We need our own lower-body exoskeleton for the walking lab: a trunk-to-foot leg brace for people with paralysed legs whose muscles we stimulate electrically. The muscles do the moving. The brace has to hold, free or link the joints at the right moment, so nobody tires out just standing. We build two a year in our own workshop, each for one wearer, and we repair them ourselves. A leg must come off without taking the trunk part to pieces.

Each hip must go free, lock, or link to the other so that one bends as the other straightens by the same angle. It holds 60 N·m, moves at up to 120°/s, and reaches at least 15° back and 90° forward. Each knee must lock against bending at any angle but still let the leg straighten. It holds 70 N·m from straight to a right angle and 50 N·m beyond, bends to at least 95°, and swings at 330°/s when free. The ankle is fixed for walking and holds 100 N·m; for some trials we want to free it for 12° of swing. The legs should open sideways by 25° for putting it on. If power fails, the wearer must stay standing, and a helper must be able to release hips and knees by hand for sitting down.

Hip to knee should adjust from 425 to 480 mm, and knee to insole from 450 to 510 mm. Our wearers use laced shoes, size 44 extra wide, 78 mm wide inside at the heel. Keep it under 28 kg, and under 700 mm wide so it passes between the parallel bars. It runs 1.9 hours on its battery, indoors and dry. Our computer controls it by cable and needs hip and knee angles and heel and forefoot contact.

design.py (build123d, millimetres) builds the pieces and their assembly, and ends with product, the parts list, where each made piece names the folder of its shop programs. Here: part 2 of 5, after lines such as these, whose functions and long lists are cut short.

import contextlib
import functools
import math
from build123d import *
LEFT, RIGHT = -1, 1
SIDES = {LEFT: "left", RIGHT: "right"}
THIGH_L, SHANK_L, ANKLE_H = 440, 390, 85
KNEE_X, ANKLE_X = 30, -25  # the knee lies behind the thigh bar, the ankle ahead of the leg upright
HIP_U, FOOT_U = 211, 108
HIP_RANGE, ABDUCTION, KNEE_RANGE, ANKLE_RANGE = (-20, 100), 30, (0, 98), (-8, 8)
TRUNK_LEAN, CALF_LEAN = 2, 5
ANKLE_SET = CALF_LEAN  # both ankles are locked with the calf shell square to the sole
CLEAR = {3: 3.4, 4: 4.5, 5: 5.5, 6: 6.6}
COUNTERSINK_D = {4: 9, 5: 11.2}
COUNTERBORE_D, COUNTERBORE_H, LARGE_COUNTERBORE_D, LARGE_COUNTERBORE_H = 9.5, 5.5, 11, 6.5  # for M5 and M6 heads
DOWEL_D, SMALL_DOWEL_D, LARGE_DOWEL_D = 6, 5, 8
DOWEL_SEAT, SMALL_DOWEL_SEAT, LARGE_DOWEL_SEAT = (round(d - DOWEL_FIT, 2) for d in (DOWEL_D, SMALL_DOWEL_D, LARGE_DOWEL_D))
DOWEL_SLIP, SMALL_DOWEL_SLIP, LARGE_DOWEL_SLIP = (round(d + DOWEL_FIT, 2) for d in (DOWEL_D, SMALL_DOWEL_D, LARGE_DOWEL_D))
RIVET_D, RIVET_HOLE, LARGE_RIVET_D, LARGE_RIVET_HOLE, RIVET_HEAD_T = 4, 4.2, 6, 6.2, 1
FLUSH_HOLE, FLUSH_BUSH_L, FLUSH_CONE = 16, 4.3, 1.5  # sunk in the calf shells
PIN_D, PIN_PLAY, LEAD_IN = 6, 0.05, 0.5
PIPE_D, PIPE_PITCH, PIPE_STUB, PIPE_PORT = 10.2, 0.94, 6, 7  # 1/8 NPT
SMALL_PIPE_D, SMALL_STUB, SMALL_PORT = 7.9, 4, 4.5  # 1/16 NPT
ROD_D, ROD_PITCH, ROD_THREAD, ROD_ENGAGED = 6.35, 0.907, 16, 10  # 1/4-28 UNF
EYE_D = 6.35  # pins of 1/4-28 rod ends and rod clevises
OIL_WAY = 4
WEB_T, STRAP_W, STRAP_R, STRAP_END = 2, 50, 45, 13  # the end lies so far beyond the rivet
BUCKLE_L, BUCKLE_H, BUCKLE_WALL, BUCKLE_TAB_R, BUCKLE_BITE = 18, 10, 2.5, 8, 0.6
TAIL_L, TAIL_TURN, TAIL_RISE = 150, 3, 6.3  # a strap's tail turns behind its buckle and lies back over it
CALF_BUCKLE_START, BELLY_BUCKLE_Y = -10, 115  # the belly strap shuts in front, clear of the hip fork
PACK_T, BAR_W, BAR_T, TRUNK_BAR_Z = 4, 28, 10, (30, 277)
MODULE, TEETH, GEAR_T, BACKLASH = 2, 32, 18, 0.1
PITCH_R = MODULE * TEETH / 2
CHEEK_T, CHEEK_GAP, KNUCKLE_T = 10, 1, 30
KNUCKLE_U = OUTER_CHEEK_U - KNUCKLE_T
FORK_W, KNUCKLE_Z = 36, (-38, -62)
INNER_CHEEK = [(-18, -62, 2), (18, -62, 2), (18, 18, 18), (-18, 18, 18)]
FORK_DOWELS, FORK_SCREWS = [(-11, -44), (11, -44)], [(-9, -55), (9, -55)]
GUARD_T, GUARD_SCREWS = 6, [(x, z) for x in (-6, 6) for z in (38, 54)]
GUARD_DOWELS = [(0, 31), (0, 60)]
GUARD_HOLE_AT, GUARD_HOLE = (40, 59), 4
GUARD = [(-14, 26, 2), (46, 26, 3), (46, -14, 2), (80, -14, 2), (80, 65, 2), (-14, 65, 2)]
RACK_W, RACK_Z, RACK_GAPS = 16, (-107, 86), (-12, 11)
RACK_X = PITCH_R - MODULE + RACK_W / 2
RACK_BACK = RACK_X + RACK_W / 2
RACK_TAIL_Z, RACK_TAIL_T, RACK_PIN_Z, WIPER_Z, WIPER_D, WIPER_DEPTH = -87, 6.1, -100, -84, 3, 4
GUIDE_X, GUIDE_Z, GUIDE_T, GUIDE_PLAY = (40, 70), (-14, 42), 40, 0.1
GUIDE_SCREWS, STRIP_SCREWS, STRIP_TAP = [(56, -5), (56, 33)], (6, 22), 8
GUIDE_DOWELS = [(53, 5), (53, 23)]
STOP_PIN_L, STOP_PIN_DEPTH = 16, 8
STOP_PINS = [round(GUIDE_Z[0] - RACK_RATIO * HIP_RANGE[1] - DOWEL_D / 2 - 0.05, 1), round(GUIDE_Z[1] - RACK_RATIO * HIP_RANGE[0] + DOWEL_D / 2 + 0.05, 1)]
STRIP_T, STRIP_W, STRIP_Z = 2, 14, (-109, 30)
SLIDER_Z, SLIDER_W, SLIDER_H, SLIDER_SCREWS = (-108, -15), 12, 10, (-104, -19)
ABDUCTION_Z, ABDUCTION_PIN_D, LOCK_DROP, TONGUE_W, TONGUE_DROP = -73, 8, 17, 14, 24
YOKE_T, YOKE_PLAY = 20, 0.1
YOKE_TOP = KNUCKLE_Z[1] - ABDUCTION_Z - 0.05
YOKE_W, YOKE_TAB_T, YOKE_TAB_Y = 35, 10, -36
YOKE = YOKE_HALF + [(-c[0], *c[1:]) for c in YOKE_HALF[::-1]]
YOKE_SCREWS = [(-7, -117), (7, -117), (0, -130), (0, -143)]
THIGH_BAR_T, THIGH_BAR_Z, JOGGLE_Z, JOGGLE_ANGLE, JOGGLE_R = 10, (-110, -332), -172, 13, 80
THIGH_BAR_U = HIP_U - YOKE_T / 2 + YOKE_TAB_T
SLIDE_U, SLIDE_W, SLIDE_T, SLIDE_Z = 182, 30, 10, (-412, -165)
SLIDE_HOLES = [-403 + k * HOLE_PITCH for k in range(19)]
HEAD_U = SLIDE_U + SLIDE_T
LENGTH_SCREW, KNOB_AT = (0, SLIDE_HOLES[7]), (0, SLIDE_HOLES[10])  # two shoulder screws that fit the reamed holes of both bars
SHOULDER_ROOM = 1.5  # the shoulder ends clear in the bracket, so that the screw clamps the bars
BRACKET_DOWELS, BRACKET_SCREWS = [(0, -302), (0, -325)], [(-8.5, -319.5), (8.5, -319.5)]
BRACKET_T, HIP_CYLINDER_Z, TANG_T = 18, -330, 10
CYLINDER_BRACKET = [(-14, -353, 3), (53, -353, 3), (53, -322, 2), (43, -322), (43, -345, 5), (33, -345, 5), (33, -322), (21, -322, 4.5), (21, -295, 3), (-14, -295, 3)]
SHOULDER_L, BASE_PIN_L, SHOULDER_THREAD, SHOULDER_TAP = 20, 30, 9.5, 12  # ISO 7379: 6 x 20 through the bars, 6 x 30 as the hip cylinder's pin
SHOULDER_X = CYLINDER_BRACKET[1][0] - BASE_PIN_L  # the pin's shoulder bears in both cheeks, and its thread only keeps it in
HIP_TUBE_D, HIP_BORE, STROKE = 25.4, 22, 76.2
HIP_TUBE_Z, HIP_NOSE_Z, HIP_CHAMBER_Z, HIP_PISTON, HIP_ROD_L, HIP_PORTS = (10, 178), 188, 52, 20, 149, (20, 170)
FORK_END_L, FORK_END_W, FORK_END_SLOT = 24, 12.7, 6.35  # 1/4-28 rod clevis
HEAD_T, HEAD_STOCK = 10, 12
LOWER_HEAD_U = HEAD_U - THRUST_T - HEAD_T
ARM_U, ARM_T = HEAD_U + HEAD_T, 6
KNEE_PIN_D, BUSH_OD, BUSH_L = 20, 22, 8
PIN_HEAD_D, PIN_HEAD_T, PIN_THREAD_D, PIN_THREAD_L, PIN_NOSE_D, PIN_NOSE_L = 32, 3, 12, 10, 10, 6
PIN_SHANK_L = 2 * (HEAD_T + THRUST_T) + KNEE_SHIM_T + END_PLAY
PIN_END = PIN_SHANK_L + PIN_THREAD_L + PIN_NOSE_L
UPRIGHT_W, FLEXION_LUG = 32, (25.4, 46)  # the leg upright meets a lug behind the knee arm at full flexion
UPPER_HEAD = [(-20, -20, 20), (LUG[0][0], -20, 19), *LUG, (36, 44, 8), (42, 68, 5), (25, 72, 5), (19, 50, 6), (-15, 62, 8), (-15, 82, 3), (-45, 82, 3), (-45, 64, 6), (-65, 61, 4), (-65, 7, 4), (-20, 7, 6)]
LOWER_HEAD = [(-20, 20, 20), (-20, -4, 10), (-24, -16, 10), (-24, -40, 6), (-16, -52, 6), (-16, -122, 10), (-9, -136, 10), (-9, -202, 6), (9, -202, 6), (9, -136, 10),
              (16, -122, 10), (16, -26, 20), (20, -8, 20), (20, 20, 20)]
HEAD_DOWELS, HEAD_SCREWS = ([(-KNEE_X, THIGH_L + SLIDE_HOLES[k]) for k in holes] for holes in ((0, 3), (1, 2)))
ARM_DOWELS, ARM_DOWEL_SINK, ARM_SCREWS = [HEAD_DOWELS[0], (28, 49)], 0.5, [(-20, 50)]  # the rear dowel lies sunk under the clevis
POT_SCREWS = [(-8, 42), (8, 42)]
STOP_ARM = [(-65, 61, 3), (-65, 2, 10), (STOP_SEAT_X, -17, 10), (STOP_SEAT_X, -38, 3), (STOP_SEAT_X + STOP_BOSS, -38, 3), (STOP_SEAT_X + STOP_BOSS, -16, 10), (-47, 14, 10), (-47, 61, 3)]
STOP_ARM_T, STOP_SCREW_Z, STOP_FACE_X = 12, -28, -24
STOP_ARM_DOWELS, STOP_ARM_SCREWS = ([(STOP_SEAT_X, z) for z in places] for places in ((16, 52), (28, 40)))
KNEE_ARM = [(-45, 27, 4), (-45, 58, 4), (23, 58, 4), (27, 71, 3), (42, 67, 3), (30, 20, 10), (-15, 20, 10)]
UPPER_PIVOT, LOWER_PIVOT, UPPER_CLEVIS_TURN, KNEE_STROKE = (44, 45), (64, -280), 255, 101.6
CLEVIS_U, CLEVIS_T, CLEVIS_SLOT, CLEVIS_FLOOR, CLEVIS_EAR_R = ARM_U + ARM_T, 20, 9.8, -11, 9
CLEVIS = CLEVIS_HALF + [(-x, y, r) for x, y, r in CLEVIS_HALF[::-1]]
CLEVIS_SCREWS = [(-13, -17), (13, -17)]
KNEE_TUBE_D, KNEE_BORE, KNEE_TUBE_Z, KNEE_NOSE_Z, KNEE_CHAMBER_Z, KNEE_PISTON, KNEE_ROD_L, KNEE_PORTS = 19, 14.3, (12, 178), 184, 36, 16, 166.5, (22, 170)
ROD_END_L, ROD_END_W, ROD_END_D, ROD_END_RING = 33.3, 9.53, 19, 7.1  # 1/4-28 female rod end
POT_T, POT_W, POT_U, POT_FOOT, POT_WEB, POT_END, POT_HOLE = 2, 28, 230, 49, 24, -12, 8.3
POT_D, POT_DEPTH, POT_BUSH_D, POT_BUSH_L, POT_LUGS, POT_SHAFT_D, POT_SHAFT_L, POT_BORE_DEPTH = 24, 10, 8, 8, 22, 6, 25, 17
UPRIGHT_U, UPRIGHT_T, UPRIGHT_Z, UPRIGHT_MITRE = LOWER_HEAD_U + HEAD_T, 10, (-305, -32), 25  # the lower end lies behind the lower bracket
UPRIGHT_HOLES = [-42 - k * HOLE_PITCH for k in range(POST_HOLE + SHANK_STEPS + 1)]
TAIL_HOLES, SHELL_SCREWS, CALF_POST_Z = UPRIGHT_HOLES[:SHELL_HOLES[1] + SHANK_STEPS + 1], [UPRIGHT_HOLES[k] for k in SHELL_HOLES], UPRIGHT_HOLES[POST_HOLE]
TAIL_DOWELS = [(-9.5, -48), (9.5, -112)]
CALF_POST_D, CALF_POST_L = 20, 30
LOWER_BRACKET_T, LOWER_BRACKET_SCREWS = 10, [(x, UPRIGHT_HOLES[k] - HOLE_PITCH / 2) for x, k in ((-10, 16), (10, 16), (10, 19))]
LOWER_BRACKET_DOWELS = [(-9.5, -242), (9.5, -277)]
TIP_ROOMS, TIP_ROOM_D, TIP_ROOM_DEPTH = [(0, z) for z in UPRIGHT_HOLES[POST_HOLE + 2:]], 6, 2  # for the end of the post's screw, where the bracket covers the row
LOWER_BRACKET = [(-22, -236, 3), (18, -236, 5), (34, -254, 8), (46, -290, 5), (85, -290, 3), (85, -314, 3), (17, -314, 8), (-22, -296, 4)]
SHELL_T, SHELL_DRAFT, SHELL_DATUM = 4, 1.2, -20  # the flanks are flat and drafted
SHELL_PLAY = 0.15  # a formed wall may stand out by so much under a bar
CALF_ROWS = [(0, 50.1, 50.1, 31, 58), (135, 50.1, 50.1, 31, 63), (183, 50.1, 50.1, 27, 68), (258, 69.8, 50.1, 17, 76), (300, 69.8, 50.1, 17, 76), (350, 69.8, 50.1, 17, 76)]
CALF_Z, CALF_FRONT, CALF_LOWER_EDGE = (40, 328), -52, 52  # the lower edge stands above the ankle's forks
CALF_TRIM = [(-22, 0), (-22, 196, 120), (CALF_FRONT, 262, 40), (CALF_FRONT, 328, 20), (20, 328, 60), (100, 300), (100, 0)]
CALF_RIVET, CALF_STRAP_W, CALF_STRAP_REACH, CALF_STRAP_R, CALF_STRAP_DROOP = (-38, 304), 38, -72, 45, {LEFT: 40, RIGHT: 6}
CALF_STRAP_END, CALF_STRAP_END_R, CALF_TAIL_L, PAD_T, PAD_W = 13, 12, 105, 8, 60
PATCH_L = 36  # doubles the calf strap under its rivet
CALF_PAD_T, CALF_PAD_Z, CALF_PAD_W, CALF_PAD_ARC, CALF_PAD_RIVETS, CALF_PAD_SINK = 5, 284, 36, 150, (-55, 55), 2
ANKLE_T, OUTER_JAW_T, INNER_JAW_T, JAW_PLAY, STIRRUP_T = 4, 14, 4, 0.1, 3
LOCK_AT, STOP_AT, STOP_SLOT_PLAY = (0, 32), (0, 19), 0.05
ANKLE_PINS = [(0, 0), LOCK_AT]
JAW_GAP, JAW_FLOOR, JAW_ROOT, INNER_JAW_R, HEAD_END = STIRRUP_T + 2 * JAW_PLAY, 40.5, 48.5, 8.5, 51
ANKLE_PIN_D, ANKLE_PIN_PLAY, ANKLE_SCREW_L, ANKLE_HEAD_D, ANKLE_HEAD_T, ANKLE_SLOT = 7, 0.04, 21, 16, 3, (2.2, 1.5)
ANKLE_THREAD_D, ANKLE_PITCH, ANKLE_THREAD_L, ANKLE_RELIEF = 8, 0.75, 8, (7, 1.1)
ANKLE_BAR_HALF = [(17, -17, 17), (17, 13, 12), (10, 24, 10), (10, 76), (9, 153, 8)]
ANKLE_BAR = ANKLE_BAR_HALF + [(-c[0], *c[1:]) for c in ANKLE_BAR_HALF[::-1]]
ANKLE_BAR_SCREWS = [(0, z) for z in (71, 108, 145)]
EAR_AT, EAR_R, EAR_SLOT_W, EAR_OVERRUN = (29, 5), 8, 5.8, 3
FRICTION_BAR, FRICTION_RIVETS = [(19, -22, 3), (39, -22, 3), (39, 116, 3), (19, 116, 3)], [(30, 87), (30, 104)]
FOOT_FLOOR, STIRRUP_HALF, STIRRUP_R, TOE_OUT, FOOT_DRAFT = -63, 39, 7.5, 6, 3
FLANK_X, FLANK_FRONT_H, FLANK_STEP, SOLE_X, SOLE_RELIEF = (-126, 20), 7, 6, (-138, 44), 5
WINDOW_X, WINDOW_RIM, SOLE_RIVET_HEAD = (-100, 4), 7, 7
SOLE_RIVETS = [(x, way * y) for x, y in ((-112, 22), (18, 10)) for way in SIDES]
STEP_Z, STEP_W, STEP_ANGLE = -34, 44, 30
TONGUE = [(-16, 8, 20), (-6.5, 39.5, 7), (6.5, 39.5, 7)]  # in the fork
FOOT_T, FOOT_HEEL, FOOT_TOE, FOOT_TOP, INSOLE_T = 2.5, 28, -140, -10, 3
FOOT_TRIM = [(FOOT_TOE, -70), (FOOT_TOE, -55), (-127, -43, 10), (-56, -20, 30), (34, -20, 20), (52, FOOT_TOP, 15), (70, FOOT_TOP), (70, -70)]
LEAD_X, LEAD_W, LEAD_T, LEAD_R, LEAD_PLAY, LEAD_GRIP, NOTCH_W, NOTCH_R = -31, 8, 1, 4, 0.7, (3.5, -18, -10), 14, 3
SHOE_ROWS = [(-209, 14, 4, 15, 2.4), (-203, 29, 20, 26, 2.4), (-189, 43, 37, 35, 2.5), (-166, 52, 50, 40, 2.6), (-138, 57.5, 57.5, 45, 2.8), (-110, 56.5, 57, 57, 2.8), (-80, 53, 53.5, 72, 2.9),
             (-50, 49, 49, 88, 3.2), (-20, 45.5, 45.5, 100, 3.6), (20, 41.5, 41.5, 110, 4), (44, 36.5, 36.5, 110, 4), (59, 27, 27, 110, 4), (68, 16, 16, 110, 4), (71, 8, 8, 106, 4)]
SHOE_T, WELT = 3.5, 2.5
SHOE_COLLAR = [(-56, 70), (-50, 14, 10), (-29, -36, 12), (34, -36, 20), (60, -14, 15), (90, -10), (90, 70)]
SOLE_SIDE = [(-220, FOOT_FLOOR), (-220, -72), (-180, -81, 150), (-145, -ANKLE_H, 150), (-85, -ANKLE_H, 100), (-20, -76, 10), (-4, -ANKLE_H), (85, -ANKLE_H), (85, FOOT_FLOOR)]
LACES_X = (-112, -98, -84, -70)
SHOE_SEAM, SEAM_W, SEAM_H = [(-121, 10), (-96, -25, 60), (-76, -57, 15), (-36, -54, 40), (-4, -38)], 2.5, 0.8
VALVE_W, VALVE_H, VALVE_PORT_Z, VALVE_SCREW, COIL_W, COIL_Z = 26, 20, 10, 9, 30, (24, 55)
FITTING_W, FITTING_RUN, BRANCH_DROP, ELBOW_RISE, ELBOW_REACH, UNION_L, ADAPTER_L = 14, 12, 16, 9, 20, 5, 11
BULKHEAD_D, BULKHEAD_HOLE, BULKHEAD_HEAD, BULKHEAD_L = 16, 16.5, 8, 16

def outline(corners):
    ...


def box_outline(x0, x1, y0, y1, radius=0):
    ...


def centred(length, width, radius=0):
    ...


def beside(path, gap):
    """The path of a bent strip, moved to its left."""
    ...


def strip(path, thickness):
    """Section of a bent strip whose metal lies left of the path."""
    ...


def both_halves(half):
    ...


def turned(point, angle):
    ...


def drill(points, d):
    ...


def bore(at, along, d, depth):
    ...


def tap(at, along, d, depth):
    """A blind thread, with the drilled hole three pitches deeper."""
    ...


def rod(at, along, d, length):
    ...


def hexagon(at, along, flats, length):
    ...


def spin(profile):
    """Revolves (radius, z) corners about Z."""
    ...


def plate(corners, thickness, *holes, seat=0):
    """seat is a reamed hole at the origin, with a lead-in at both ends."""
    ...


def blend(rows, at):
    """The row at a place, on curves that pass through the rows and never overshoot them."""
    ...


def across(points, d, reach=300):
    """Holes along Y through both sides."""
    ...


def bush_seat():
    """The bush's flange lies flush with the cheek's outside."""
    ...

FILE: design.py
def make_inner_cheek():
    with BuildPart() as part:
        extrude(outline(INNER_CHEEK), CHEEK_T)
        bush_seat()
        drill(FORK_DOWELS, DOWEL_SLIP)
        drill(FORK_SCREWS, CLEAR[5])
        for x, y in FORK_SCREWS:
            bore((x, y, CHEEK_T), (0, 0, -1), COUNTERBORE_D, COUNTERBORE_H)
    return part.part


TONGUE_MID = HIP_U - KNUCKLE_U


def make_knuckle():
    with BuildPart() as part:
        extrude(outline(box_outline(-FORK_W / 2, FORK_W / 2, *KNUCKLE_Z[::-1])), KNUCKLE_T)
        extrude(outline(box_outline(-TONGUE_W / 2, TONGUE_W / 2, ABDUCTION_Z - TONGUE_DROP, KNUCKLE_Z[1])).moved(Pos(Z=TONGUE_MID)), YOKE_T / 2, both=True)
        drill(FORK_DOWELS, DOWEL_SLIP)
        drill(FORK_SCREWS, CLEAR[5])
        for z, d in ((ABDUCTION_Z, ABDUCTION_PIN_D), (ABDUCTION_Z - LOCK_DROP, PIN_D)):
            bore((-TONGUE_W / 2, z, TONGUE_MID), (1, 0, 0), d, TONGUE_W)
    return part.part


YOKE_KNEE = YOKE_TOP * math.tan(math.radians(ABDUCTION / 2))
YOKE_SLANT = [(YOKE_TOP, -YOKE_T), (YOKE_TOP, YOKE_KNEE, YOKE_TOP), (YOKE_TOP - (YOKE_T - YOKE_KNEE) * math.tan(math.radians(ABDUCTION)), YOKE_T), (YOKE_T, YOKE_T), (YOKE_T, -YOKE_T)]


def make_yoke():
    """Its square inner shoulder stops the leg where it hangs straight, its slanted outer one at full abduction."""
    with BuildPart() as part:
        extrude(outline(YOKE), YOKE_T / 2, both=True)
        extrude(Plane.YZ * outline(YOKE_SLANT), YOKE_W, both=True, mode=Mode.SUBTRACT)
        extrude(outline(box_outline(-YOKE_W, YOKE_W, -100, YOKE_TAB_Y)).moved(Pos(Z=YOKE_TAB_T - YOKE_T / 2)), YOKE_T, mode=Mode.SUBTRACT)
        drill([(x, z - ABDUCTION_Z) for x, z in YOKE_SCREWS], CLEAR[5])
        for y, d in ((0, ABDUCTION_PIN_D), (-LOCK_DROP, PIN_D)):
            bore((-YOKE_W, y, 0), (1, 0, 0), d, 2 * YOKE_W)
    return part.part


def make_guard():
    return plate(GUARD, GUARD_T, (GUARD_SCREWS, CLEAR[5]), ([GUARD_HOLE_AT], GUARD_HOLE), (GUIDE_SCREWS, 5), (GUARD_DOWELS + GUIDE_DOWELS, SMALL_DOWEL_SLIP))


def make_rack():
    with BuildPart() as part:
        extrude(outline(box_outline(RACK_X - RACK_W / 2, RACK_BACK, *RACK_Z)), RACK_W / 2, both=True)
        flank = lambda x: math.pi * MODULE / 4 + (PITCH_R - x) * math.tan(math.radians(20))
        for k in range(RACK_GAPS[0], RACK_GAPS[1] + 1):
            y, root, tip = k * math.pi * MODULE, PITCH_R + 1.25 * MODULE, PITCH_R - MODULE
            extrude(outline([(tip, y - flank(tip)), (root, y - flank(root)), (root, y + flank(root)), (tip, y + flank(tip))]), RACK_W, both=True, mode=Mode.SUBTRACT)
        for way in (-1, 1):
            extrude(outline(box_outline(RACK_X + way * RACK_TAIL_T / 2, RACK_X + way * RACK_W, RACK_Z[0], RACK_TAIL_Z)), RACK_W, both=True, mode=Mode.SUBTRACT)
        bore((RACK_BACK, RACK_PIN_Z, 0), (-1, 0, 0), EYE_D, RACK_W)
        bore((RACK_BACK, WIPER_Z, 0), (-1, 0, 0), WIPER_D, WIPER_DEPTH)
        for y in STOP_PINS:
            bore((RACK_BACK, y, 0), (-1, 0, 0), DOWEL_SEAT, STOP_PIN_DEPTH)
    return part.part


def make_rack_guide():
    with BuildPart() as part:
        extrude(outline(box_outline(*GUIDE_X, *GUIDE_Z)), GUIDE_T / 2, both=True)
        extrude(outline(box_outline(GUIDE_X[0], RACK_BACK + GUIDE_PLAY / 2, *GUIDE_Z)), RACK_W / 2 + GUIDE_PLAY, both=True, mode=Mode.SUBTRACT)
        drill(GUIDE_SCREWS, CLEAR[5])
        drill(GUIDE_DOWELS, SMALL_DOWEL_SEAT)
        for y in STRIP_SCREWS:
            tap((GUIDE_X[1], y, 0), (-1, 0, 0), 4, STRIP_TAP)
    return part.part


def make_sensor_strip():
    return plate(box_outline(-STRIP_W / 2, STRIP_W / 2, *STRIP_Z, 3), STRIP_T, ([(0, z) for z in STRIP_SCREWS], CLEAR[4]), ([(0, z) for z in SLIDER_SCREWS], CLEAR[3]))


# ---------------------------------------------------------------- thigh and knee
JOGGLE = THIGH_BAR_U - HEAD_U
THIGH_BAR_PATH = [(THIGH_BAR_Z[1], 0), (JOGGLE_Z - JOGGLE / math.tan(math.radians(JOGGLE_ANGLE)), 0, JOGGLE_R + THIGH_BAR_T), (JOGGLE_Z, JOGGLE, JOGGLE_R), (THIGH_BAR_Z[0], JOGGLE)]
POT_RISE = POT_U - CLEVIS_U
POT_BRACKET_PATH = [(POT_END, POT_RISE), (POT_WEB, POT_RISE, POT_T), (POT_WEB, 0, 2 * POT_T), (POT_FOOT, 0)]


def clevis_holes(pivot, angle):
    return [(pivot[0] + turned(p, angle)[0], pivot[1] + turned(p, angle)[1]) for p in CLEVIS_SCREWS]


UPPER_CLEVIS_SCREWS = clevis_holes(UPPER_PIVOT, UPPER_CLEVIS_TURN)  # they pass through the knee arm into the steel head


def make_thigh_bar():
    with BuildPart() as part:
        extrude(Plane.YZ * strip(THIGH_BAR_PATH, THIGH_BAR_T), BAR_W / 2, both=True)
        drill(YOKE_SCREWS + BRACKET_SCREWS, 5)
        drill([LENGTH_SCREW, KNOB_AT], PIN_D)
        drill(BRACKET_DOWELS, DOWEL_SLIP)
    return part.part


def make_slide_bar():
    return plate(box_outline(-SLIDE_W / 2, SLIDE_W / 2, *SLIDE_Z), SLIDE_T, ([(0, z) for z in SLIDE_HOLES], DOWEL_SLIP))


def make_cylinder_bracket():
    with BuildPart() as part:
        extrude(outline(CYLINDER_BRACKET), BRACKET_T)
        drill(BRACKET_SCREWS, CLEAR[5])
        drill(BRACKET_DOWELS, DOWEL_SEAT)
        drill([LENGTH_SCREW], 5)
        for z, along in ((0, 1), (BRACKET_T, -1)):
            bore((*LENGTH_SCREW, z), (0, 0, along), CLEAR[6], SHOULDER_ROOM)
        bore((SHOULDER_X, HIP_CYLINDER_Z, BRACKET_T / 2), (1, 0, 0), PIN_D, BASE_PIN_L)
        tap((SHOULDER_X, HIP_CYLINDER_Z, BRACKET_T / 2), (-1, 0, 0), 5, SHOULDER_TAP)
    return part.part


def make_upper_head():
    return plate(UPPER_HEAD, HEAD_T, (HEAD_SCREWS + ARM_SCREWS + POT_SCREWS + UPPER_CLEVIS_SCREWS, 5), (STOP_ARM_SCREWS, 6), (HEAD_DOWELS + ARM_DOWELS[1:], DOWEL_SEAT),
                 (STOP_ARM_DOWELS, LARGE_DOWEL_SEAT), seat=BUSH_OD)


def make_lower_head():
    return plate(LOWER_HEAD, HEAD_T, ([(0, z) for z in TAIL_HOLES], CLEAR[5]), (TAIL_DOWELS, DOWEL_SEAT), seat=KNEE_PIN_D)


KNEE_PIN_PROFILE = [(PIN_HEAD_D / 2 - 1, -PIN_HEAD_T), (PIN_HEAD_D / 2, 1 - PIN_HEAD_T), (PIN_HEAD_D / 2, 0), (KNEE_PIN_D / 2 + 0.02, 0), (KNEE_PIN_D / 2 + 0.02, HEAD_T - 1),
                    (KNEE_PIN_D / 2 - 0.02, HEAD_T), (KNEE_PIN_D / 2 - 0.02, PIN_SHANK_L - 0.3), (KNEE_PIN_D / 2 - 0.32, PIN_SHANK_L), (PIN_NOSE_D / 2 + 0.25, PIN_SHANK_L),
                    (PIN_NOSE_D / 2 + 0.25, PIN_SHANK_L + 2), (PIN_THREAD_D / 2, PIN_SHANK_L + 2), (PIN_THREAD_D / 2, PIN_SHANK_L + PIN_THREAD_L - 1), (PIN_NOSE_D / 2, PIN_SHANK_L + PIN_THREAD_L),
                    (PIN_NOSE_D / 2, PIN_END)]
GRUB_Z = PIN_END - PIN_NOSE_L / 2


def make_knee_pin():
    with BuildPart() as part:
        spin([(0, -PIN_HEAD_T), *KNEE_PIN_PROFILE, (0, PIN_END)])
        bore((0, 0, PIN_END), (0, 0, -1), POT_SHAFT_D, POT_BORE_DEPTH)
        bore((0, 0, GRUB_Z), (0, -1, 0), 3, PIN_NOSE_D)
    return part.part


def make_stop_arm():
    with BuildPart() as part:
        extrude(outline(STOP_ARM), STOP_ARM_T)
        drill(STOP_ARM_SCREWS, CLEAR[6])
        drill(STOP_ARM_DOWELS, LARGE_DOWEL_SLIP)
        bore((STOP_FACE_X, STOP_SCREW_Z, STOP_ARM_T / 2), (-1, 0, 0), 6, 50)
    return part.part


def make_knee_arm():
    return plate(KNEE_ARM, ARM_T, (ARM_SCREWS + POT_SCREWS + UPPER_CLEVIS_SCREWS, CLEAR[5]), (ARM_DOWELS, DOWEL_SLIP))


def make_clevis():
    with BuildPart() as part:
        extrude(outline(CLEVIS), CLEVIS_T)
        extrude(outline(box_outline(-30, 30, CLEVIS_FLOOR, 30)).moved(Pos(Z=CLEVIS_T / 2)), CLEVIS_SLOT / 2, both=True, mode=Mode.SUBTRACT)
        drill([(0, 0)], EYE_D)
        drill(CLEVIS_SCREWS, CLEAR[5])
    return part.part


def make_pot_bracket():
    with BuildPart() as part:
        extrude(Plane.YZ * strip(POT_BRACKET_PATH, POT_T), POT_W / 2, both=True)
        drill(POT_SCREWS, CLEAR[5])
        drill([(0, 0)], POT_HOLE)
    return part.part


# ---------------------------------------------------------------- shank and foot
def make_leg_upright():
    half, slant = UPRIGHT_W / 2, UPRIGHT_W / 2 * math.tan(math.radians(UPRIGHT_MITRE))
    corners = [(-half, UPRIGHT_Z[0] + slant), (half, UPRIGHT_Z[0] - slant), (half, UPRIGHT_Z[1]), (-half, UPRIGHT_Z[1])]
    return plate(corners, UPRIGHT_T, ([(0, z) for z in UPRIGHT_HOLES] + LOWER_BRACKET_SCREWS, 5), (TAIL_DOWELS, DOWEL_SLIP), (LOWER_BRACKET_DOWELS, DOWEL_SEAT))


def make_calf_post():
    with BuildPart() as part:
        r = CALF_POST_D / 2
        spin([(CLEAR[5] / 2, 0), (r - 0.5, 0), (r, 0.5), (r, CALF_POST_L - 0.5), (r - 0.5, CALF_POST_L), (CLEAR[5] / 2, CALF_POST_L)])
    return part.part


FLUSH_R, FLUSH_NECK = FLUSH_HOLE / 2 - 0.05, FLUSH_BUSH_L - FLUSH_CONE
FLUSH_PROFILE = [(FLUSH_R - 0.3, 0), (FLUSH_R, 0.3), (FLUSH_R, FLUSH_NECK), (FLUSH_R + FLUSH_CONE - 0.2, FLUSH_BUSH_L - 0.2), (FLUSH_R + FLUSH_CONE - 0.2, FLUSH_BUSH_L)]


def make_flush_bush():
    with BuildPart() as part:
        spin([(CLEAR[5] / 2, 0), *FLUSH_PROFILE, (COUNTERSINK_D[5] / 2, FLUSH_BUSH_L), (CLEAR[5] / 2, FLUSH_BUSH_L - (COUNTERSINK_D[5] - CLEAR[5]) / 2)])
    return part.part


def flush_hole(x, y, z):
    """Takes a flush bush that stands on metal at this point, outside a shell."""
    inward = Vector(0, -math.copysign(1, y))
    bore((x, y, z), inward, FLUSH_HOLE, FLUSH_BUSH_L)
    add(Solid.make_cone(FLUSH_HOLE / 2, FLUSH_HOLE / 2 + SHELL_T, SHELL_T, Plane(Vector(x, y, z) + inward * FLUSH_NECK, z_dir=inward)), mode=Mode.SUBTRACT)


def lower_bracket(side):
    with BuildPart() as part:
        extrude(outline(LOWER_BRACKET), LOWER_BRACKET_T)
        drill(LOWER_BRACKET_SCREWS, CLEAR[5])
        drill(LOWER_BRACKET_DOWELS, DOWEL_SLIP)
        drill(clevis_holes(LOWER_PIVOT, 0), 5)
        for point in TIP_ROOMS:
            bore((*point, LOWER_BRACKET_T * (side == RIGHT)), (0, 0, -side), TIP_ROOM_D, TIP_ROOM_DEPTH)
    return part.part


def make_left_lower_bracket():
    return lower_bracket(LEFT)


def make_right_lower_bracket():
    return lower_bracket(RIGHT)


DRAFT = math.tan(math.radians(SHELL_DRAFT))
CALF_MIDDLE_U = FOOT_U - SHELL_PLAY


def calf_wall(x, z, outer):
    """Half width of the calf shell's outside on its flat flanks."""
    return blend(CALF_ROWS, z)[1 if outer else 2] - (x - SHELL_DATUM) * DRAFT


def calf_line(z, front):
    """Points round the left calf shell's outside, from the outer front edge to the inner one."""
    start, back = blend(CALF_ROWS, z)[3:]
    y0, y1 = -calf_wall(start, z, True), calf_wall(start, z, False)
    arc = [Vector(start + (back - start) * math.sin(t), (y0 + y1) / 2 - (y1 - y0) / 2 * math.cos(t), z) for t in (k * math.pi / 12 for k in range(13))]
    return [Vector(front, -calf_wall(front, z, True), z), *arc, Vector(front, calf_wall(front, z, False), z)]


def calf_section(z, wall, front):
    points, below, above = (calf_line(z + dz, front) for dz in (0, -0.5, 0.5))
    start, back = blend(CALF_ROWS, z)[3:]
    half = (points[-2].Y - points[1].Y) / 2
    inward = [Vector(-half * math.sin(t), (back - start) * math.cos(t)).normalized() for t in (k * math.pi / 12 for k in (0, *range(13), 12))]
    points = [p + n * wall * math.hypot(1, (b - a).dot(n)) for p, n, a, b in zip(points, inward, below, above)]
    ways = [Vector(way, DRAFT) * (back - start - wall) * math.pi / 12 for way in (1, -1)]
    return Wire([Edge.make_line(*points[:2]), Edge.make_spline(points[1:-1], ways, parameters=list(range(13)), scale=False), Edge.make_line(*points[-2:]), Edge.make_line(points[-1], points[0])])


@functools.cache
def calf_body(wall, front, past):
    z0, z1 = CALF_Z[0] - past, CALF_Z[1] + past
    return Solid.make_loft([calf_section(z0 + (z1 - z0) * k / 32, wall, front) for k in range(33)])

ANKLE_BAR_U = calf_wall(-ANKLE_BAR_HALF[2][0], 0, True) + SHELL_PLAY
TONGUE_U = ANKLE_BAR_U - JAW_PLAY
# Where the flush bushes of the left calf shell stand on metal: x, y, z
CALF_SEATS = [*((x, way * ANKLE_BAR_U, z) for way in SIDES for x, z in ANKLE_BAR_SCREWS),
              *((x, CALF_MIDDLE_U - u, z) for drop, u in (*((z, LOWER_HEAD_U) for z in SHELL_SCREWS), (CALF_POST_Z, UPRIGHT_U - CALF_POST_L))
                for x, z in [turned((-ANKLE_X, SHANK_L + drop), CALF_LEAN)])]
CALF_BACK_R = blend(CALF_ROWS, CALF_PAD_Z)[4] - blend(CALF_ROWS, CALF_PAD_Z)[3]
CALF_BACK = Vector(blend(CALF_ROWS, CALF_PAD_Z)[3], (calf_wall(0, CALF_PAD_Z, False) - calf_wall(0, CALF_PAD_Z, True)) / 2, CALF_PAD_Z)


@functools.cache
def make_left_calf_shell():
    with BuildPart() as part:
        add(calf_body(0, CALF_FRONT - 2, 2))
        add(calf_body(SHELL_T, CALF_FRONT - 4, 4), mode=Mode.SUBTRACT)
        extrude(Plane.XZ * outline([(c[0], max(c[1], CALF_LOWER_EDGE), *c[2:]) for c in CALF_TRIM]), 100, both=True, mode=Mode.INTERSECT)
        for seat in CALF_SEATS:
            flush_hole(*seat)
        across([CALF_RIVET], LARGE_RIVET_HOLE)
        for x, z in FRICTION_RIVETS:
            bore((x, TONGUE_U, z), (0, -1, 0), RIVET_HOLE, 2 * SHELL_T)
        for angle in CALF_PAD_RIVETS:
            bore(CALF_BACK, (*turned((1, 0), angle), 0), RIVET_HOLE, 100)
    return part.part


def make_right_calf_shell():
    with BuildPart() as part:
        add(make_left_calf_shell().mirror(Plane.XZ))
    return part.part


CALF_BUCKLE_GRIP = 6.5  # the buckle stands clear of the drafted flank
CALF_STRAP_OUT, CALF_STRAP_IN = calf_wall(*CALF_RIVET, True), calf_wall(*CALF_RIVET, False) - SHELL_T + CALF_BUCKLE_GRIP
CALF_STRAP_HALF = (CALF_STRAP_OUT + CALF_STRAP_IN) / 2 + WEB_T
CALF_FOLD = CALF_BUCKLE_START + TAIL_TURN
CALF_STRAP_PATH = [(CALF_FOLD - CALF_TAIL_L, CALF_STRAP_HALF + TAIL_RISE), (CALF_FOLD, CALF_STRAP_HALF + TAIL_RISE, WEB_T), (CALF_FOLD, CALF_STRAP_HALF, WEB_T),
                   *both_halves([(CALF_STRAP_REACH, CALF_STRAP_HALF, CALF_STRAP_R)]), (CALF_STRAP_END, -CALF_STRAP_HALF)]
SHIN_PAD_PATH = beside(both_halves([(CALF_STRAP_REACH + CALF_STRAP_R + 2, CALF_STRAP_HALF), (CALF_STRAP_REACH, CALF_STRAP_HALF, CALF_STRAP_R)]), WEB_T)


def make_calf_strap():
    with BuildPart() as part:
        extrude(strip(CALF_STRAP_PATH, WEB_T), CALF_STRAP_W / 2, both=True)
        extrude(Plane.XZ * outline(box_outline(CALF_STRAP_PATH[0][0], CALF_STRAP_END, -CALF_STRAP_W / 2, CALF_STRAP_W / 2, CALF_STRAP_END_R)), 100, both=True, mode=Mode.INTERSECT)
        across([(0, 0)], LARGE_RIVET_HOLE)
    return part.part


def make_strap_patch():
    return plate(box_outline(CALF_STRAP_END - PATCH_L, CALF_STRAP_END, -CALF_STRAP_W / 2, CALF_STRAP_W / 2, CALF_STRAP_END_R), WEB_T, ([(0, 0)], LARGE_RIVET_HOLE))


def make_shin_pad():
    with BuildPart() as part:
        extrude(strip(SHIN_PAD_PATH, PAD_T), PAD_W / 2, both=True)
    return part.part


CALF_PAD_R = CALF_BACK_R - SHELL_T - 0.1
CALF_PAD_PATH = both_halves([turned((CALF_PAD_R, 0), -CALF_PAD_ARC / 2), (CALF_PAD_R, -CALF_PAD_R * math.tan(math.radians(CALF_PAD_ARC / 4)), CALF_PAD_R - 2)])


def make_calf_pad():
    with BuildPart() as part:
        extrude(strip(CALF_PAD_PATH, CALF_PAD_T), CALF_PAD_W / 2, both=True)
        for angle in CALF_PAD_RIVETS:
            bore((0, 0, 0), (*turned((1, 0), angle), 0), RIVET_HOLE, CALF_BACK_R)
    return part.part


INNER_JAW = [(-INNER_JAW_R, -INNER_JAW_R, INNER_JAW_R - 0.5), (INNER_JAW_R, -INNER_JAW_R, INNER_JAW_R - 0.5), (INNER_JAW_R, JAW_ROOT, 2), (-INNER_JAW_R, JAW_ROOT, 2)]
ANKLE_THREAD_END = ANKLE_RELIEF[1] + ANKLE_THREAD_L
ANKLE_TAP_DEPTH = ANKLE_THREAD_END + 1.6 * ANKLE_PITCH


def make_ankle_bar():
    """Each screw is held by the thread in the outer jaw, and bears in a reamed hole on either side of the tongue."""
    with BuildPart() as part:
        extrude(outline(ANKLE_BAR), OUTER_JAW_T)
        slope = [(HEAD_END - OUTER_JAW_T + ANKLE_T, OUTER_JAW_T), (HEAD_END, ANKLE_T), (200, ANKLE_T), (200, OUTER_JAW_T)]
        extrude(Plane.YZ * outline(slope), 20, both=True, mode=Mode.SUBTRACT)
        extrude(outline(INNER_JAW), -JAW_GAP - INNER_JAW_T)
        extrude(outline(box_outline(-20, 20, -20, JAW_FLOOR)), -JAW_GAP, mode=Mode.SUBTRACT)
        drill(ANKLE_PINS, ANKLE_PIN_D)
        for point in ANKLE_PINS:
            bore((*point, OUTER_JAW_T), (0, 0, -1), ANKLE_THREAD_D, ANKLE_TAP_DEPTH)
            bore((*point, OUTER_JAW_T), (0, 0, -1), ANKLE_THREAD_D - ANKLE_PITCH, ANKLE_TAP_DEPTH + 1.5 * ANKLE_PITCH)
        drill([STOP_AT], DOWEL_SEAT)
        drill(ANKLE_BAR_SCREWS, 5)
    return part.part


ANKLE_PIN_R = (ANKLE_PIN_D - ANKLE_PIN_PLAY) / 2
ANKLE_SCREW_PROFILE = [(ANKLE_PIN_R - 0.5, -ANKLE_SCREW_L), (ANKLE_PIN_R, 0.5 - ANKLE_SCREW_L), (ANKLE_PIN_R, -ANKLE_THREAD_END), (ANKLE_THREAD_D / 2, 0.5 - ANKLE_THREAD_END),
                       (ANKLE_THREAD_D / 2, -ANKLE_RELIEF[1]), (ANKLE_RELIEF[0] / 2, -ANKLE_RELIEF[1]), (ANKLE_RELIEF[0] / 2, 0), (ANKLE_HEAD_D / 2, 0),
                       (ANKLE_HEAD_D / 2, ANKLE_HEAD_T - 1), (ANKLE_HEAD_D / 2 - 1, ANKLE_HEAD_T)]


def make_ankle_screw():
    """Pivot and lock alike: the plain end carries the load. The head seats on the fork and the thread is locked; only the tongue turns on it."""
    with BuildPart() as part:
        spin([(0, -ANKLE_SCREW_L), *ANKLE_SCREW_PROFILE, (0, ANKLE_HEAD_T)])
        extrude(Pos(Z=ANKLE_HEAD_T) * centred(2 * ANKLE_HEAD_D, ANKLE_SLOT[0]), -ANKLE_SLOT[1], mode=Mode.SUBTRACT)
    return part.part


def swing_slot(point, width, turn, overrun):
    """The slot for a pin at this point, which swings about the ankle axis by the ankle's range and so many degrees more."""
    with BuildSketch(mode=Mode.PRIVATE) as slot:
        with BuildLine(mode=Mode.PRIVATE):
            middle, swing = math.degrees(math.atan2(point[1], point[0])) + turn * ANKLE_SET, ANKLE_RANGE[1] + overrun
            arc = CenterArc((0, 0), math.hypot(*point), middle - swing, 2 * swing)
        SlotArc(arc, width)
    return slot.face()


def make_friction_bar():
    with BuildPart() as part:
        extrude(outline(FRICTION_BAR), ANKLE_T)
        extrude(swing_slot(EAR_AT, EAR_SLOT_W, 1, EAR_OVERRUN), ANKLE_T, both=True, mode=Mode.SUBTRACT)
        drill(FRICTION_RIVETS, RIVET_HOLE)
    return part.part


def foot_wall(x, z, inside=0):
    """Half width of the stirrup's flanks, or of a face that lies so far inside them."""
    toe, draft = math.radians(TOE_OUT), math.radians(FOOT_DRAFT)
    return STIRRUP_HALF - x * math.tan(toe) + ((z - STEP_Z) * math.tan(draft) - inside / math.cos(draft)) / math.cos(toe)


def setback(angle):
    """From a bend's start to the corner of the stirrup's outside."""
    return (STIRRUP_R + STIRRUP_T * (angle > 0)) * math.tan(math.radians(abs(angle) / 2))


def fold(flange, a, b, angle):
    """Folds the stirrup along a flange's edge from a to b: the edge's plane, the bend's axis, and the plane of the next flange."""
    a, b = flange.from_local_coords(a), flange.from_local_coords(b)
    reach = flange.z_dir * (STIRRUP_R + STIRRUP_T if angle > 0 else -STIRRUP_R)
    axis = Axis(a + reach, b - a)
    return Plane(a, b - a, flange.z_dir), axis, Plane(axis.position - reach.rotate(axis, angle), b - a, flange.z_dir.rotate(axis, angle))


SOLE_PLANE, FLANK_BEND, STEP_BEND = Plane.XY.offset(FOOT_FLOOR), 90 - FOOT_DRAFT, FOOT_DRAFT - STEP_ANGLE
SOLE_EDGE = [(x, foot_wall(x, FOOT_FLOOR, setback(FLANK_BEND))) for x in FLANK_X]
SOLE_NECKS = [(x - turned((0, SOLE_RELIEF), -TOE_OUT)[0], y - turned((0, SOLE_RELIEF), -TOE_OUT)[1], 4) for x, y in SOLE_EDGE]
STIRRUP_SOLE = both_halves([(SOLE_X[0], SOLE_NECKS[0][1], 6), SOLE_NECKS[0], *SOLE_EDGE, SOLE_NECKS[1], (SOLE_X[1], SOLE_NECKS[1][1], 18)])
STIRRUP_WINDOW = both_halves([(x, foot_wall(x, FOOT_FLOOR, setback(FLANK_BEND) + WINDOW_RIM), 14) for x in WINDOW_X])
STOP_SLOT = (STOP_AT, DOWEL_D + 2 * STOP_SLOT_PLAY, -1, 0)


def stirrup_flanges(ear):
    """Flank, step and tongue of the side toward +Y: the edge that each is folded on, the angle, and its outline."""
    flank = fold(SOLE_PLANE, *SOLE_EDGE, FLANK_BEND)[2]
    length, height = math.dist(*SOLE_EDGE), (STEP_Z - FOOT_FLOOR) / math.cos(math.radians(FOOT_DRAFT)) - setback(FLANK_BEND) - setback(STEP_BEND)
    top = [(length - STEP_W, height), (length, height)]
    step = fold(flank, *top, STEP_BEND)[2]
    angle = step.z_dir.get_angle(Vector(0, -1, 0))
    rises = [(TONGUE_U - step.from_local_coords((x, 0)).Y) / step.y_dir.Y for x in (0, STEP_W)]
    edge = [(x, rise - setback(angle) * math.hypot(1, (rises[1] - rises[0]) / STEP_W)) for x, rise in zip((0, STEP_W), rises)]
    tongue, (x, z) = fold(step, *edge, angle)[2], EAR_AT
    back = [(12, z + 15, 20), (x + EAR_R, z + EAR_R, EAR_R - 1), (x + EAR_R, z - EAR_R + 1, EAR_R - 1), (x - 6, z - EAR_R, 4)] if ear else [(-TONGUE[0][0], *TONGUE[0][1:])]
    corners = [(*tuple(tongue.to_local_coords(Vector(x, TONGUE_U, z)))[:2], r) for x, z, r in TONGUE + back]
    return [(SOLE_EDGE, FLANK_BEND, [(0, 0), (0, FLANK_FRONT_H, 6), (top[0][0], height - FLANK_STEP, FLANK_STEP - 0.5), *top, (length, 0)]),
            (top, STEP_BEND, [(0, 0), *edge, (STEP_W, 0)]), (edge, angle, [(0, 0), *corners, (math.dist(*edge), 0)])]


def stirrup_side(ear):
    with BuildPart() as part:
        flange = SOLE_PLANE
        for (a, b), angle, corners in stirrup_flanges(ear):
            edge, axis, flange = fold(flange, a, b, angle)
            revolve(edge * (Plane.XZ * outline(box_outline(0, math.dist(a, b), 0, STIRRUP_T))), axis if angle > 0 else -axis, abs(angle))
            extrude(flange * outline(corners), STIRRUP_T, dir=flange.z_dir)
    return part.part


def sole_rivet_holes(z, along):
    drill(SOLE_RIVETS, RIVET_HOLE)
    for point in SOLE_RIVETS:
        add(Solid.make_cone(SOLE_RIVET_HEAD / 2, 0, SOLE_RIVET_HEAD / 2, Plane((*point, z), z_dir=(0, 0, along))), mode=Mode.SUBTRACT)


@functools.cache
def make_left_stirrup():
    inner, outer = stirrup_side(True), stirrup_side(False).mirror(Plane.XZ)
    with BuildPart() as part:
        extrude(SOLE_PLANE * outline(STIRRUP_SOLE), STIRRUP_T)
        extrude(SOLE_PLANE * outline(STIRRUP_WINDOW), STIRRUP_T, mode=Mode.SUBTRACT)
        add([inner, outer])
        sole_rivet_holes(FOOT_FLOOR, 1)
        across(ANKLE_PINS, ANKLE_PIN_D)
        across([EAR_AT], CLEAR[5])
        extrude(Plane.XZ * swing_slot(*STOP_SLOT), ANKLE_BAR_U, both=True, mode=Mode.SUBTRACT)
    return part.part


def make_right_stirrup():
    with BuildPart() as part:
        add(make_left_stirrup().mirror(Plane.XZ))
    return part.part


SHELL_FLOOR, INSOLE_Z = FOOT_FLOOR + STIRRUP_T, FOOT_FLOOR + STIRRUP_T + FOOT_T


def foot_plan(z, inside, toe, toe_r):
    """Straight flanks that meet in a round heel."""
    half, slope = foot_wall(toe, z, inside), math.tan(math.radians(TOE_OUT))
    return [(toe, -half, toe_r), (toe + half / slope, 0, foot_wall(FOOT_HEEL, z, inside) * math.cos(math.radians(TOE_OUT))), (toe, half, toe_r)]


def foot_body(wall, top, toe):
    with BuildPart() as part:
        extrude(Plane.XY.offset(top) * -outline(foot_plan(top, STIRRUP_T + SHELL_PLAY + wall, toe, 2 * STIRRUP_R)), top - SHELL_FLOOR - wall, taper=FOOT_DRAFT)
        fillet(part.edges().group_by(Axis.Z)[0], STIRRUP_R - wall)
    return part.part


NOTCH = [(LEAD_X - NOTCH_W / 2, 0), (LEAD_X - NOTCH_W / 2, INSOLE_Z, NOTCH_R), (LEAD_X + NOTCH_W / 2, INSOLE_Z, NOTCH_R), (LEAD_X + NOTCH_W / 2, 0)]


def make_foot_shell():
    """It serves both feet, so both walls have the notch."""
    outside, inside = foot_body(0, FOOT_TOP + 1, FOOT_TOE - 25), foot_body(FOOT_T, FOOT_TOP + 2, FOOT_TOE - 22)
    with BuildPart() as part:
        add(outside)
        add(inside, mode=Mode.SUBTRACT)
        extrude(Plane.XZ * outline(FOOT_TRIM), 100, both=True, mode=Mode.INTERSECT)
        extrude(Plane.XZ * outline(NOTCH), 100, both=True, mode=Mode.SUBTRACT)
        sole_rivet_holes(INSOLE_Z, -1)
    return part.part


# ---------------------------------------------------------------- bought: shoes and soft goods
def shoe_section(row, wall):
    x, inner, outer, height, full = row
    middle, half = (inner - outer) / 2, (inner + outer) / 2 - wall
    x -= wall * (2 * (x - SHOE_ROWS[0][0]) / (SHOE_ROWS[-1][0] - SHOE_ROWS[0][0]) - 1)
    floor = FOOT_FLOOR - bool(wall)
    points = []
    for k in range(15):
        c, s = math.cos(k * math.pi / 14), abs(math.sin(k * math.pi / 14))
        r = (abs(c) ** full + s ** full) ** (-1 / full)
        points.append(Vector(x, middle + half * r * c, floor + (height - wall + bool(wall)) * r * s))
    return Wire([Edge.make_spline(points, parameters=list(range(15))), Edge.make_line(points[-1], points[0])])


@functools.cache
def shoe_stations():
    run = [0]
    for a, b in zip(SHOE_ROWS, SHOE_ROWS[1:]):
        run.append(run[-1] + math.hypot(b[0] - a[0], b[2] - a[2]))
    return [blend([(s, *row) for s, row in zip(run, SHOE_ROWS)], run[-1] * k / 26)[1:] for k in range(27)]


@functools.cache
def make_left_shoe():
    rows = shoe_stations()
    with BuildPart() as part:
        add(Solid.make_loft([shoe_section(row, -SEAM_H) for row in rows]))
        extrude(Plane.XZ * strip(SHOE_SEAM, SEAM_W), 100, both=True, mode=Mode.INTERSECT)
        add(Solid.make_loft([shoe_section(row, 0) for row in rows]))
        for x in LACES_X:
            _, inner, outer, height, _ = blend(SHOE_ROWS, x)
            extrude(Plane.XY.offset(FOOT_FLOOR + height - 6) * outline(box_outline(x - 2, x + 2, (inner - outer) / 2 - 15, (inner - outer) / 2 + 15, 1.5)), 8)
        add(Solid.make_loft([shoe_section(row, SHOE_T) for row in rows]), mode=Mode.SUBTRACT)
        extrude(Plane.XZ * outline(SHOE_COLLAR), 100, both=True, mode=Mode.SUBTRACT)
        welt = [Vector(rows[0][0] - WELT, -rows[0][2] + 8), *(Vector(r[0] + WELT * r[0] / 200, -r[2] - WELT) for r in rows[1:-1]),
                Vector(rows[-1][0] + WELT, 0), *(Vector(r[0] + WELT * r[0] / 200, r[1] + WELT) for r in rows[-2:0:-1])]
        with BuildPart():
            extrude(Plane.XY.offset(-ANKLE_H) * Face(Wire([Edge.make_spline(welt, periodic=True)])), ANKLE_H + FOOT_FLOOR, dir=(0, 0, 1))
            extrude(Plane.XZ * outline(SOLE_SIDE), 100, both=True, mode=Mode.INTERSECT)
    return part.part


def make_right_shoe():
    with BuildPart() as part:
        add(make_left_shoe().mirror(Plane.XZ))
    return part.part


def lead_u(z):
    """The outer face of the insole's tail."""
    return foot_wall(LEAD_X, z, STIRRUP_T + LEAD_PLAY)


@functools.cache
def make_right_insole():
    with BuildPart() as part:
        extrude(Plane.XY.offset(INSOLE_Z) * outline(foot_plan(INSOLE_Z, STIRRUP_T + STIRRUP_R, FOOT_TOE, 10)), INSOLE_T)
        (thick, low, high), tail = LEAD_GRIP, Plane.YZ.offset(LEAD_X)
        extrude(tail * strip([(0, INSOLE_Z), (lead_u(INSOLE_Z), INSOLE_Z, LEAD_R), (lead_u(low + 1), low + 1)], LEAD_T), LEAD_W / 2, both=True)
        extrude(tail * outline(box_outline(lead_u(low) - (thick + LEAD_T) / 2, lead_u(low) + (thick - LEAD_T) / 2, low, high, 1)), LEAD_W / 2, both=True)
    return part.part


def make_left_insole():
    with BuildPart() as part:
        add(make_right_insole().mirror(Plane.XZ))
    return part.part


def make_strap_loop():
    with BuildPart() as part:
        extrude(centred(14, STRAP_W + 8, 4), 3)
        extrude(centred(6, STRAP_W, 1), 3, mode=Mode.SUBTRACT)
    return part.part


def make_buckle(width, start):
    with BuildPart() as part:
        x0, x1, half, r, cam = start - BUCKLE_L, start, width / 2 + 0.5, BUCKLE_TAB_R, 2 * WEB_T - BUCKLE_BITE
        extrude(outline(both_halves([(x0, half + BUCKLE_WALL, 1), (x1, half + BUCKLE_WALL, 1), (r, r / 2, 5)])), WEB_T)
        extrude(Plane.XZ * outline([(x0 + 1, WEB_T), (x1 - 1, WEB_T), (x1 - 1, BUCKLE_H, 4), (x0 + 1, BUCKLE_H, 4)]), half + BUCKLE_WALL, both=True)
        extrude(Plane.XZ * outline([(x0, WEB_T), (x1, WEB_T), (x1, BUCKLE_H - 3), (x0 + 8, cam), (x0 + 4, cam), (x0, cam + 3)]), half, both=True, mode=Mode.SUBTRACT)
        drill([(0, 0)], LARGE_RIVET_HOLE)
    return part.part


# ---------------------------------------------------------------- bought: cylinders, valves and fittings
def male(at=(0, 0, 0), along=(0, 0, -1)):
    rod(at, along, PIPE_D, PIPE_STUB)


def female(at, inward):
    bore(at, inward, PIPE_D, PIPE_PORT)


def make_hip_cylinder():
    with BuildPart() as part:
        r, (z0, z1) = HIP_TUBE_D / 2, HIP_TUBE_Z
        spin([(0, z0), (r - 1, z0), (r, z0 + 1), (r, z1 - 1), (r - 1, z1), (8, z1), (8, HIP_NOSE_Z), (0, HIP_NOSE_Z)])
        extrude(Plane.YZ * outline([(-8, -8, 8), (8, -8, 8), (8, z0), (-8, z0)]), TANG_T / 2 - 0.1, both=True)
        bore((-r, 0, 0), (1, 0, 0), PIN_D, 2 * r)
        bore((0, 0, HIP_CHAMBER_Z), (0, 0, 1), HIP_BORE, STROKE + HIP_PISTON)
        bore((0, 0, HIP_CHAMBER_Z), (0, 0, 1), ROD_D + 0.05, HIP_NOSE_Z)
        bore((0, 5, HIP_PORTS[0]), (0, 0, 1), 2.4, HIP_PORTS[1] - HIP_PORTS[0])
        for z in HIP_PORTS:
            female((0, r, z), (0, -1, 0))
    return part.part


def piston_rod(length, bore_d, piston):
    with BuildPart() as part:
        r = bore_d / 2 - 0.025
        spin([(0, 0), (ROD_D / 2, 0), (ROD_D / 2, piston - length), (r, piston - length), (r, -length), (0, -length)])
    return part.part


def make_hip_rod():
    return piston_rod(HIP_ROD_L, HIP_BORE, HIP_PISTON)


def make_knee_cylinder():
    with BuildPart() as part:
        r, (z0, z1) = KNEE_TUBE_D / 2, KNEE_TUBE_Z
        spin([(0, -z0), (r - 1, -z0), (r, -z0 - 1), (r, 1 - z1), (r - 1, -z1), (6.5, -z1), (6.5, -KNEE_NOSE_Z), (0, -KNEE_NOSE_Z)])
        extrude(Plane.XZ * outline([(-7, 7, 7), (7, 7, 7), (7, -z0), (-7, -z0)]), ROD_END_W / 2, both=True)
        bore((0, -r, 0), (0, 1, 0), EYE_D, 2 * r)
        bore((0, 0, -KNEE_CHAMBER_Z), (0, 0, -1), KNEE_BORE, KNEE_STROKE + KNEE_PISTON)
        bore((0, 0, -KNEE_CHAMBER_Z), (0, 0, -1), ROD_D + 0.05, KNEE_NOSE_Z)
        bore((4.5, 0, -KNEE_PORTS[0]), (0, 0, -1), 2, KNEE_PORTS[1] - KNEE_PORTS[0])
        for z in KNEE_PORTS:
            bore((r, 0, -z), (-1, 0, 0), SMALL_PIPE_D, SMALL_PORT)
    return part.part


def make_knee_rod():
    return piston_rod(KNEE_ROD_L, KNEE_BORE, KNEE_PISTON)


def make_rod_end():
    with BuildPart() as part:
        rod((0, -ROD_END_RING / 2, 0), (0, 1, 0), ROD_END_D, ROD_END_RING)
        rod((0, -ROD_END_W / 2, 0), (0, 1, 0), 10, ROD_END_W)
        spin([(0, -7), (3.2, -7), (3.2, -10), (5, -14), (5, -ROD_END_L), (0, -ROD_END_L)])
        add(hexagon((0, 0, -ROD_END_L), (0, 0, 1), 11, 5))
        bore((0, -10, 0), (0, 1, 0), EYE_D, 20)
        bore((0, 0, -ROD_END_L), (0, 0, 1), ROD_D, ROD_ENGAGED + 2)
    return part.part


def make_fork_end():
    with BuildPart() as part:
        w = FORK_END_W / 2
        extrude(Plane.YZ * outline([(-w, 7, w), (w, 7, w), (w, -16), (-w, -16)]), w, both=True)
        rod((0, 0, -FORK_END_L), (0, 0, 1), 10, 8)
        extrude(Plane.XZ * outline(box_outline(-FORK_END_SLOT / 2, FORK_END_SLOT / 2, -12, 10)), 10, both=True, mode=Mode.SUBTRACT)
        bore((-10, 0, 0), (1, 0, 0), EYE_D, 20)
        bore((0, 0, -FORK_END_L), (0, 0, 1), ROD_D, 12)
    return part.part


def make_valve_body(lever=0):
    with BuildPart() as part:
        extrude(outline(box_outline(-VALVE_W / 2, VALVE_W / 2, -VALVE_W / 2, VALVE_W / 2, 6)), VALVE_H)
        rod((0, 0, VALVE_H), (0, 0, 1), 20, COIL_Z[0] - VALVE_H)
        rod((0, 0, COIL_Z[0]), (0, 0, 1), 11, COIL_Z[1] - COIL_Z[0])
        add(hexagon((0, 0, COIL_Z[1]), (0, 0, 1), 14, 4))
        if lever:  # an override on the stem's end, in its resting place
            rod((0, 0, COIL_Z[1] + 4), (0, 0, 1), 6, 2)
            extrude(Pos(Z=COIL_Z[1] + 6) * outline(box_outline(-4, 4, 4 - lever, 4, 3)), 3)
        bore((-VALVE_W, 0, VALVE_PORT_Z), (1, 0, 0), 2.4, 2 * VALVE_W)
        for way in (-1, 1):
            female((way * VALVE_W / 2, 0, VALVE_PORT_Z), (-way, 0, 0))
            bore((0, way * VALVE_SCREW, 0), (0, 0, 1), 4, 8)
    return part.part


def make_valve_coil(width=COIL_W, lever=0):
    """The knee's has an override lever, which hangs down one flank."""
    with BuildPart() as part:
        extrude(outline(box_outline(-width / 2, width / 2, -width / 2, width / 2, 3)).moved(Pos(Z=COIL_Z[0])), COIL_Z[1] - COIL_Z[0])
        chamfer(part.edges().group_by(Axis.Z)[-1], 1.5)
        bore((0, 0, COIL_Z[0]), (0, 0, 1), 11, COIL_Z[1])
        if lever:  # in its resting place
            blade = [(-4, COIL_Z[0] + 6, 2), (5, COIL_Z[0] + 14, 2), (lever, COIL_Z[0] - 6, 1), (lever - 3, COIL_Z[0] - 9, 1)]
            extrude(Plane.XZ.offset(width / 2) * outline(blade), 3)
    return part.part


def fitting_body(length, ports):
    """Square brass body along Z, with tapped ports (place, way out)."""
    extrude(outline(box_outline(-FITTING_W / 2, FITTING_W / 2, -FITTING_W / 2, FITTING_W / 2, 2)), length)
    male()
    for at, way in ports:
        rod(Vector(at), -Vector(way), FITTING_W - 0.5, FITTING_RUN)
    bore((0, 0, -PIPE_STUB), (0, 0, 1), OIL_WAY, PIPE_STUB + ports[0][0][2] + OIL_WAY / 2)
    for at, way in ports:
        bore(at, -Vector(way), OIL_WAY - 0.5, FITTING_RUN)
        female(at, -Vector(way))


BRANCH, BACK_BRANCH, RUN_END = ((FITTING_RUN, 0, FITTING_RUN), (1, 0, 0)), ((-FITTING_RUN, 0, FITTING_RUN), (-1, 0, 0)), ((0, 0, 2 * FITTING_RUN), (0, 0, 1))
TEE_ENDS = [((way * FITTING_RUN, 0, BRANCH_DROP), (way, 0, 0)) for way in (1, -1)]


def make_street_elbow():
    with BuildPart() as part:
        fitting_body(FITTING_RUN + FITTING_W / 2, [BRANCH])
    return part.part


def make_street_tee():
    with BuildPart() as part:
        fitting_body(2 * FITTING_RUN, [BRANCH, RUN_END])
    return part.part


def make_street_cross():
    with BuildPart() as part:
        fitting_body(2 * FITTING_RUN, [BRANCH, BACK_BRANCH, RUN_END])
    return part.part


def make_branch_tee():
    with BuildPart() as part:
        fitting_body(BRANCH_DROP + FITTING_W / 2, TEE_ENDS)
    return part.part


def make_hose_elbow(flats=12, bleeder=0):
    with BuildPart() as part:
        extrude(outline(box_outline(-6, 6, -6, 6, 2)), ELBOW_RISE + 6)
        male()
        rod((0, 0, ELBOW_RISE), (1, 0, 0), 10, ELBOW_REACH)
        add(hexagon((ELBOW_REACH - 10, 0, ELBOW_RISE), (1, 0, 0), flats, 9))
        if bleeder:
            add(hexagon((0, 0, ELBOW_RISE + 6), (0, 0, 1), 7, 3))
            rod((0, 0, ELBOW_RISE + 6), (0, 0, 1), 4, bleeder)
        bore((0, 0, -PIPE_STUB), (0, 0, 1), OIL_WAY, PIPE_STUB + ELBOW_RISE + OIL_WAY / 2)
        bore((0, 0, ELBOW_RISE), (1, 0, 0), OIL_WAY - 0.5, ELBOW_REACH)
    return part.part


def make_hex_nipple():
    with BuildPart() as part:
        add(hexagon((0, 0, 0), (0, 0, 1), 12, UNION_L))
        male()
        male((0, 0, UNION_L), (0, 0, 1))
        drill([(0, 0)], OIL_WAY)
    return part.part


def make_adapter(length, stub_d=SMALL_PIPE_D, stub=SMALL_STUB):
    with BuildPart() as part:
        add(hexagon((0, 0, length), (0, 0, -1), FITTING_W, min(length, 16)))
        rod((0, 0, -stub), (0, 0, 1), stub_d, stub + length)
        drill([(0, 0)], OIL_WAY)
        female((0, 0, length), (0, 0, -1))
    return part.part


def make_coupler_nipple():
    with BuildPart() as part:
        spin([(0, 0), (6, 0), (6, 28), (4, 30), (4, 33), (5, 34), (5, 37), (4, 38), (4, 45), (0, 45)])
        male()
        add(hexagon((0, 0, 2), (0, 0, 1), 13, 9))
        add(hexagon((0, 0, 15), (0, 0, 1), 13, 9))
        bore((0, 0, -PIPE_STUB), (0, 0, 1), OIL_WAY, 30)
    return part.part


def make_bulkhead():
    with BuildPart() as part:
        add(hexagon((0, 0, 0), (0, 0, 1), 19, BULKHEAD_HEAD))
        rod((0, 0, 0), (0, 0, -1), BULKHEAD_D, BULKHEAD_L)
        drill([(0, 0)], OIL_WAY)
        female((0, 0, BULKHEAD_HEAD), (0, 0, -1))
        female((0, 0, -BULKHEAD_L), (0, 0, 1))
    return part.part
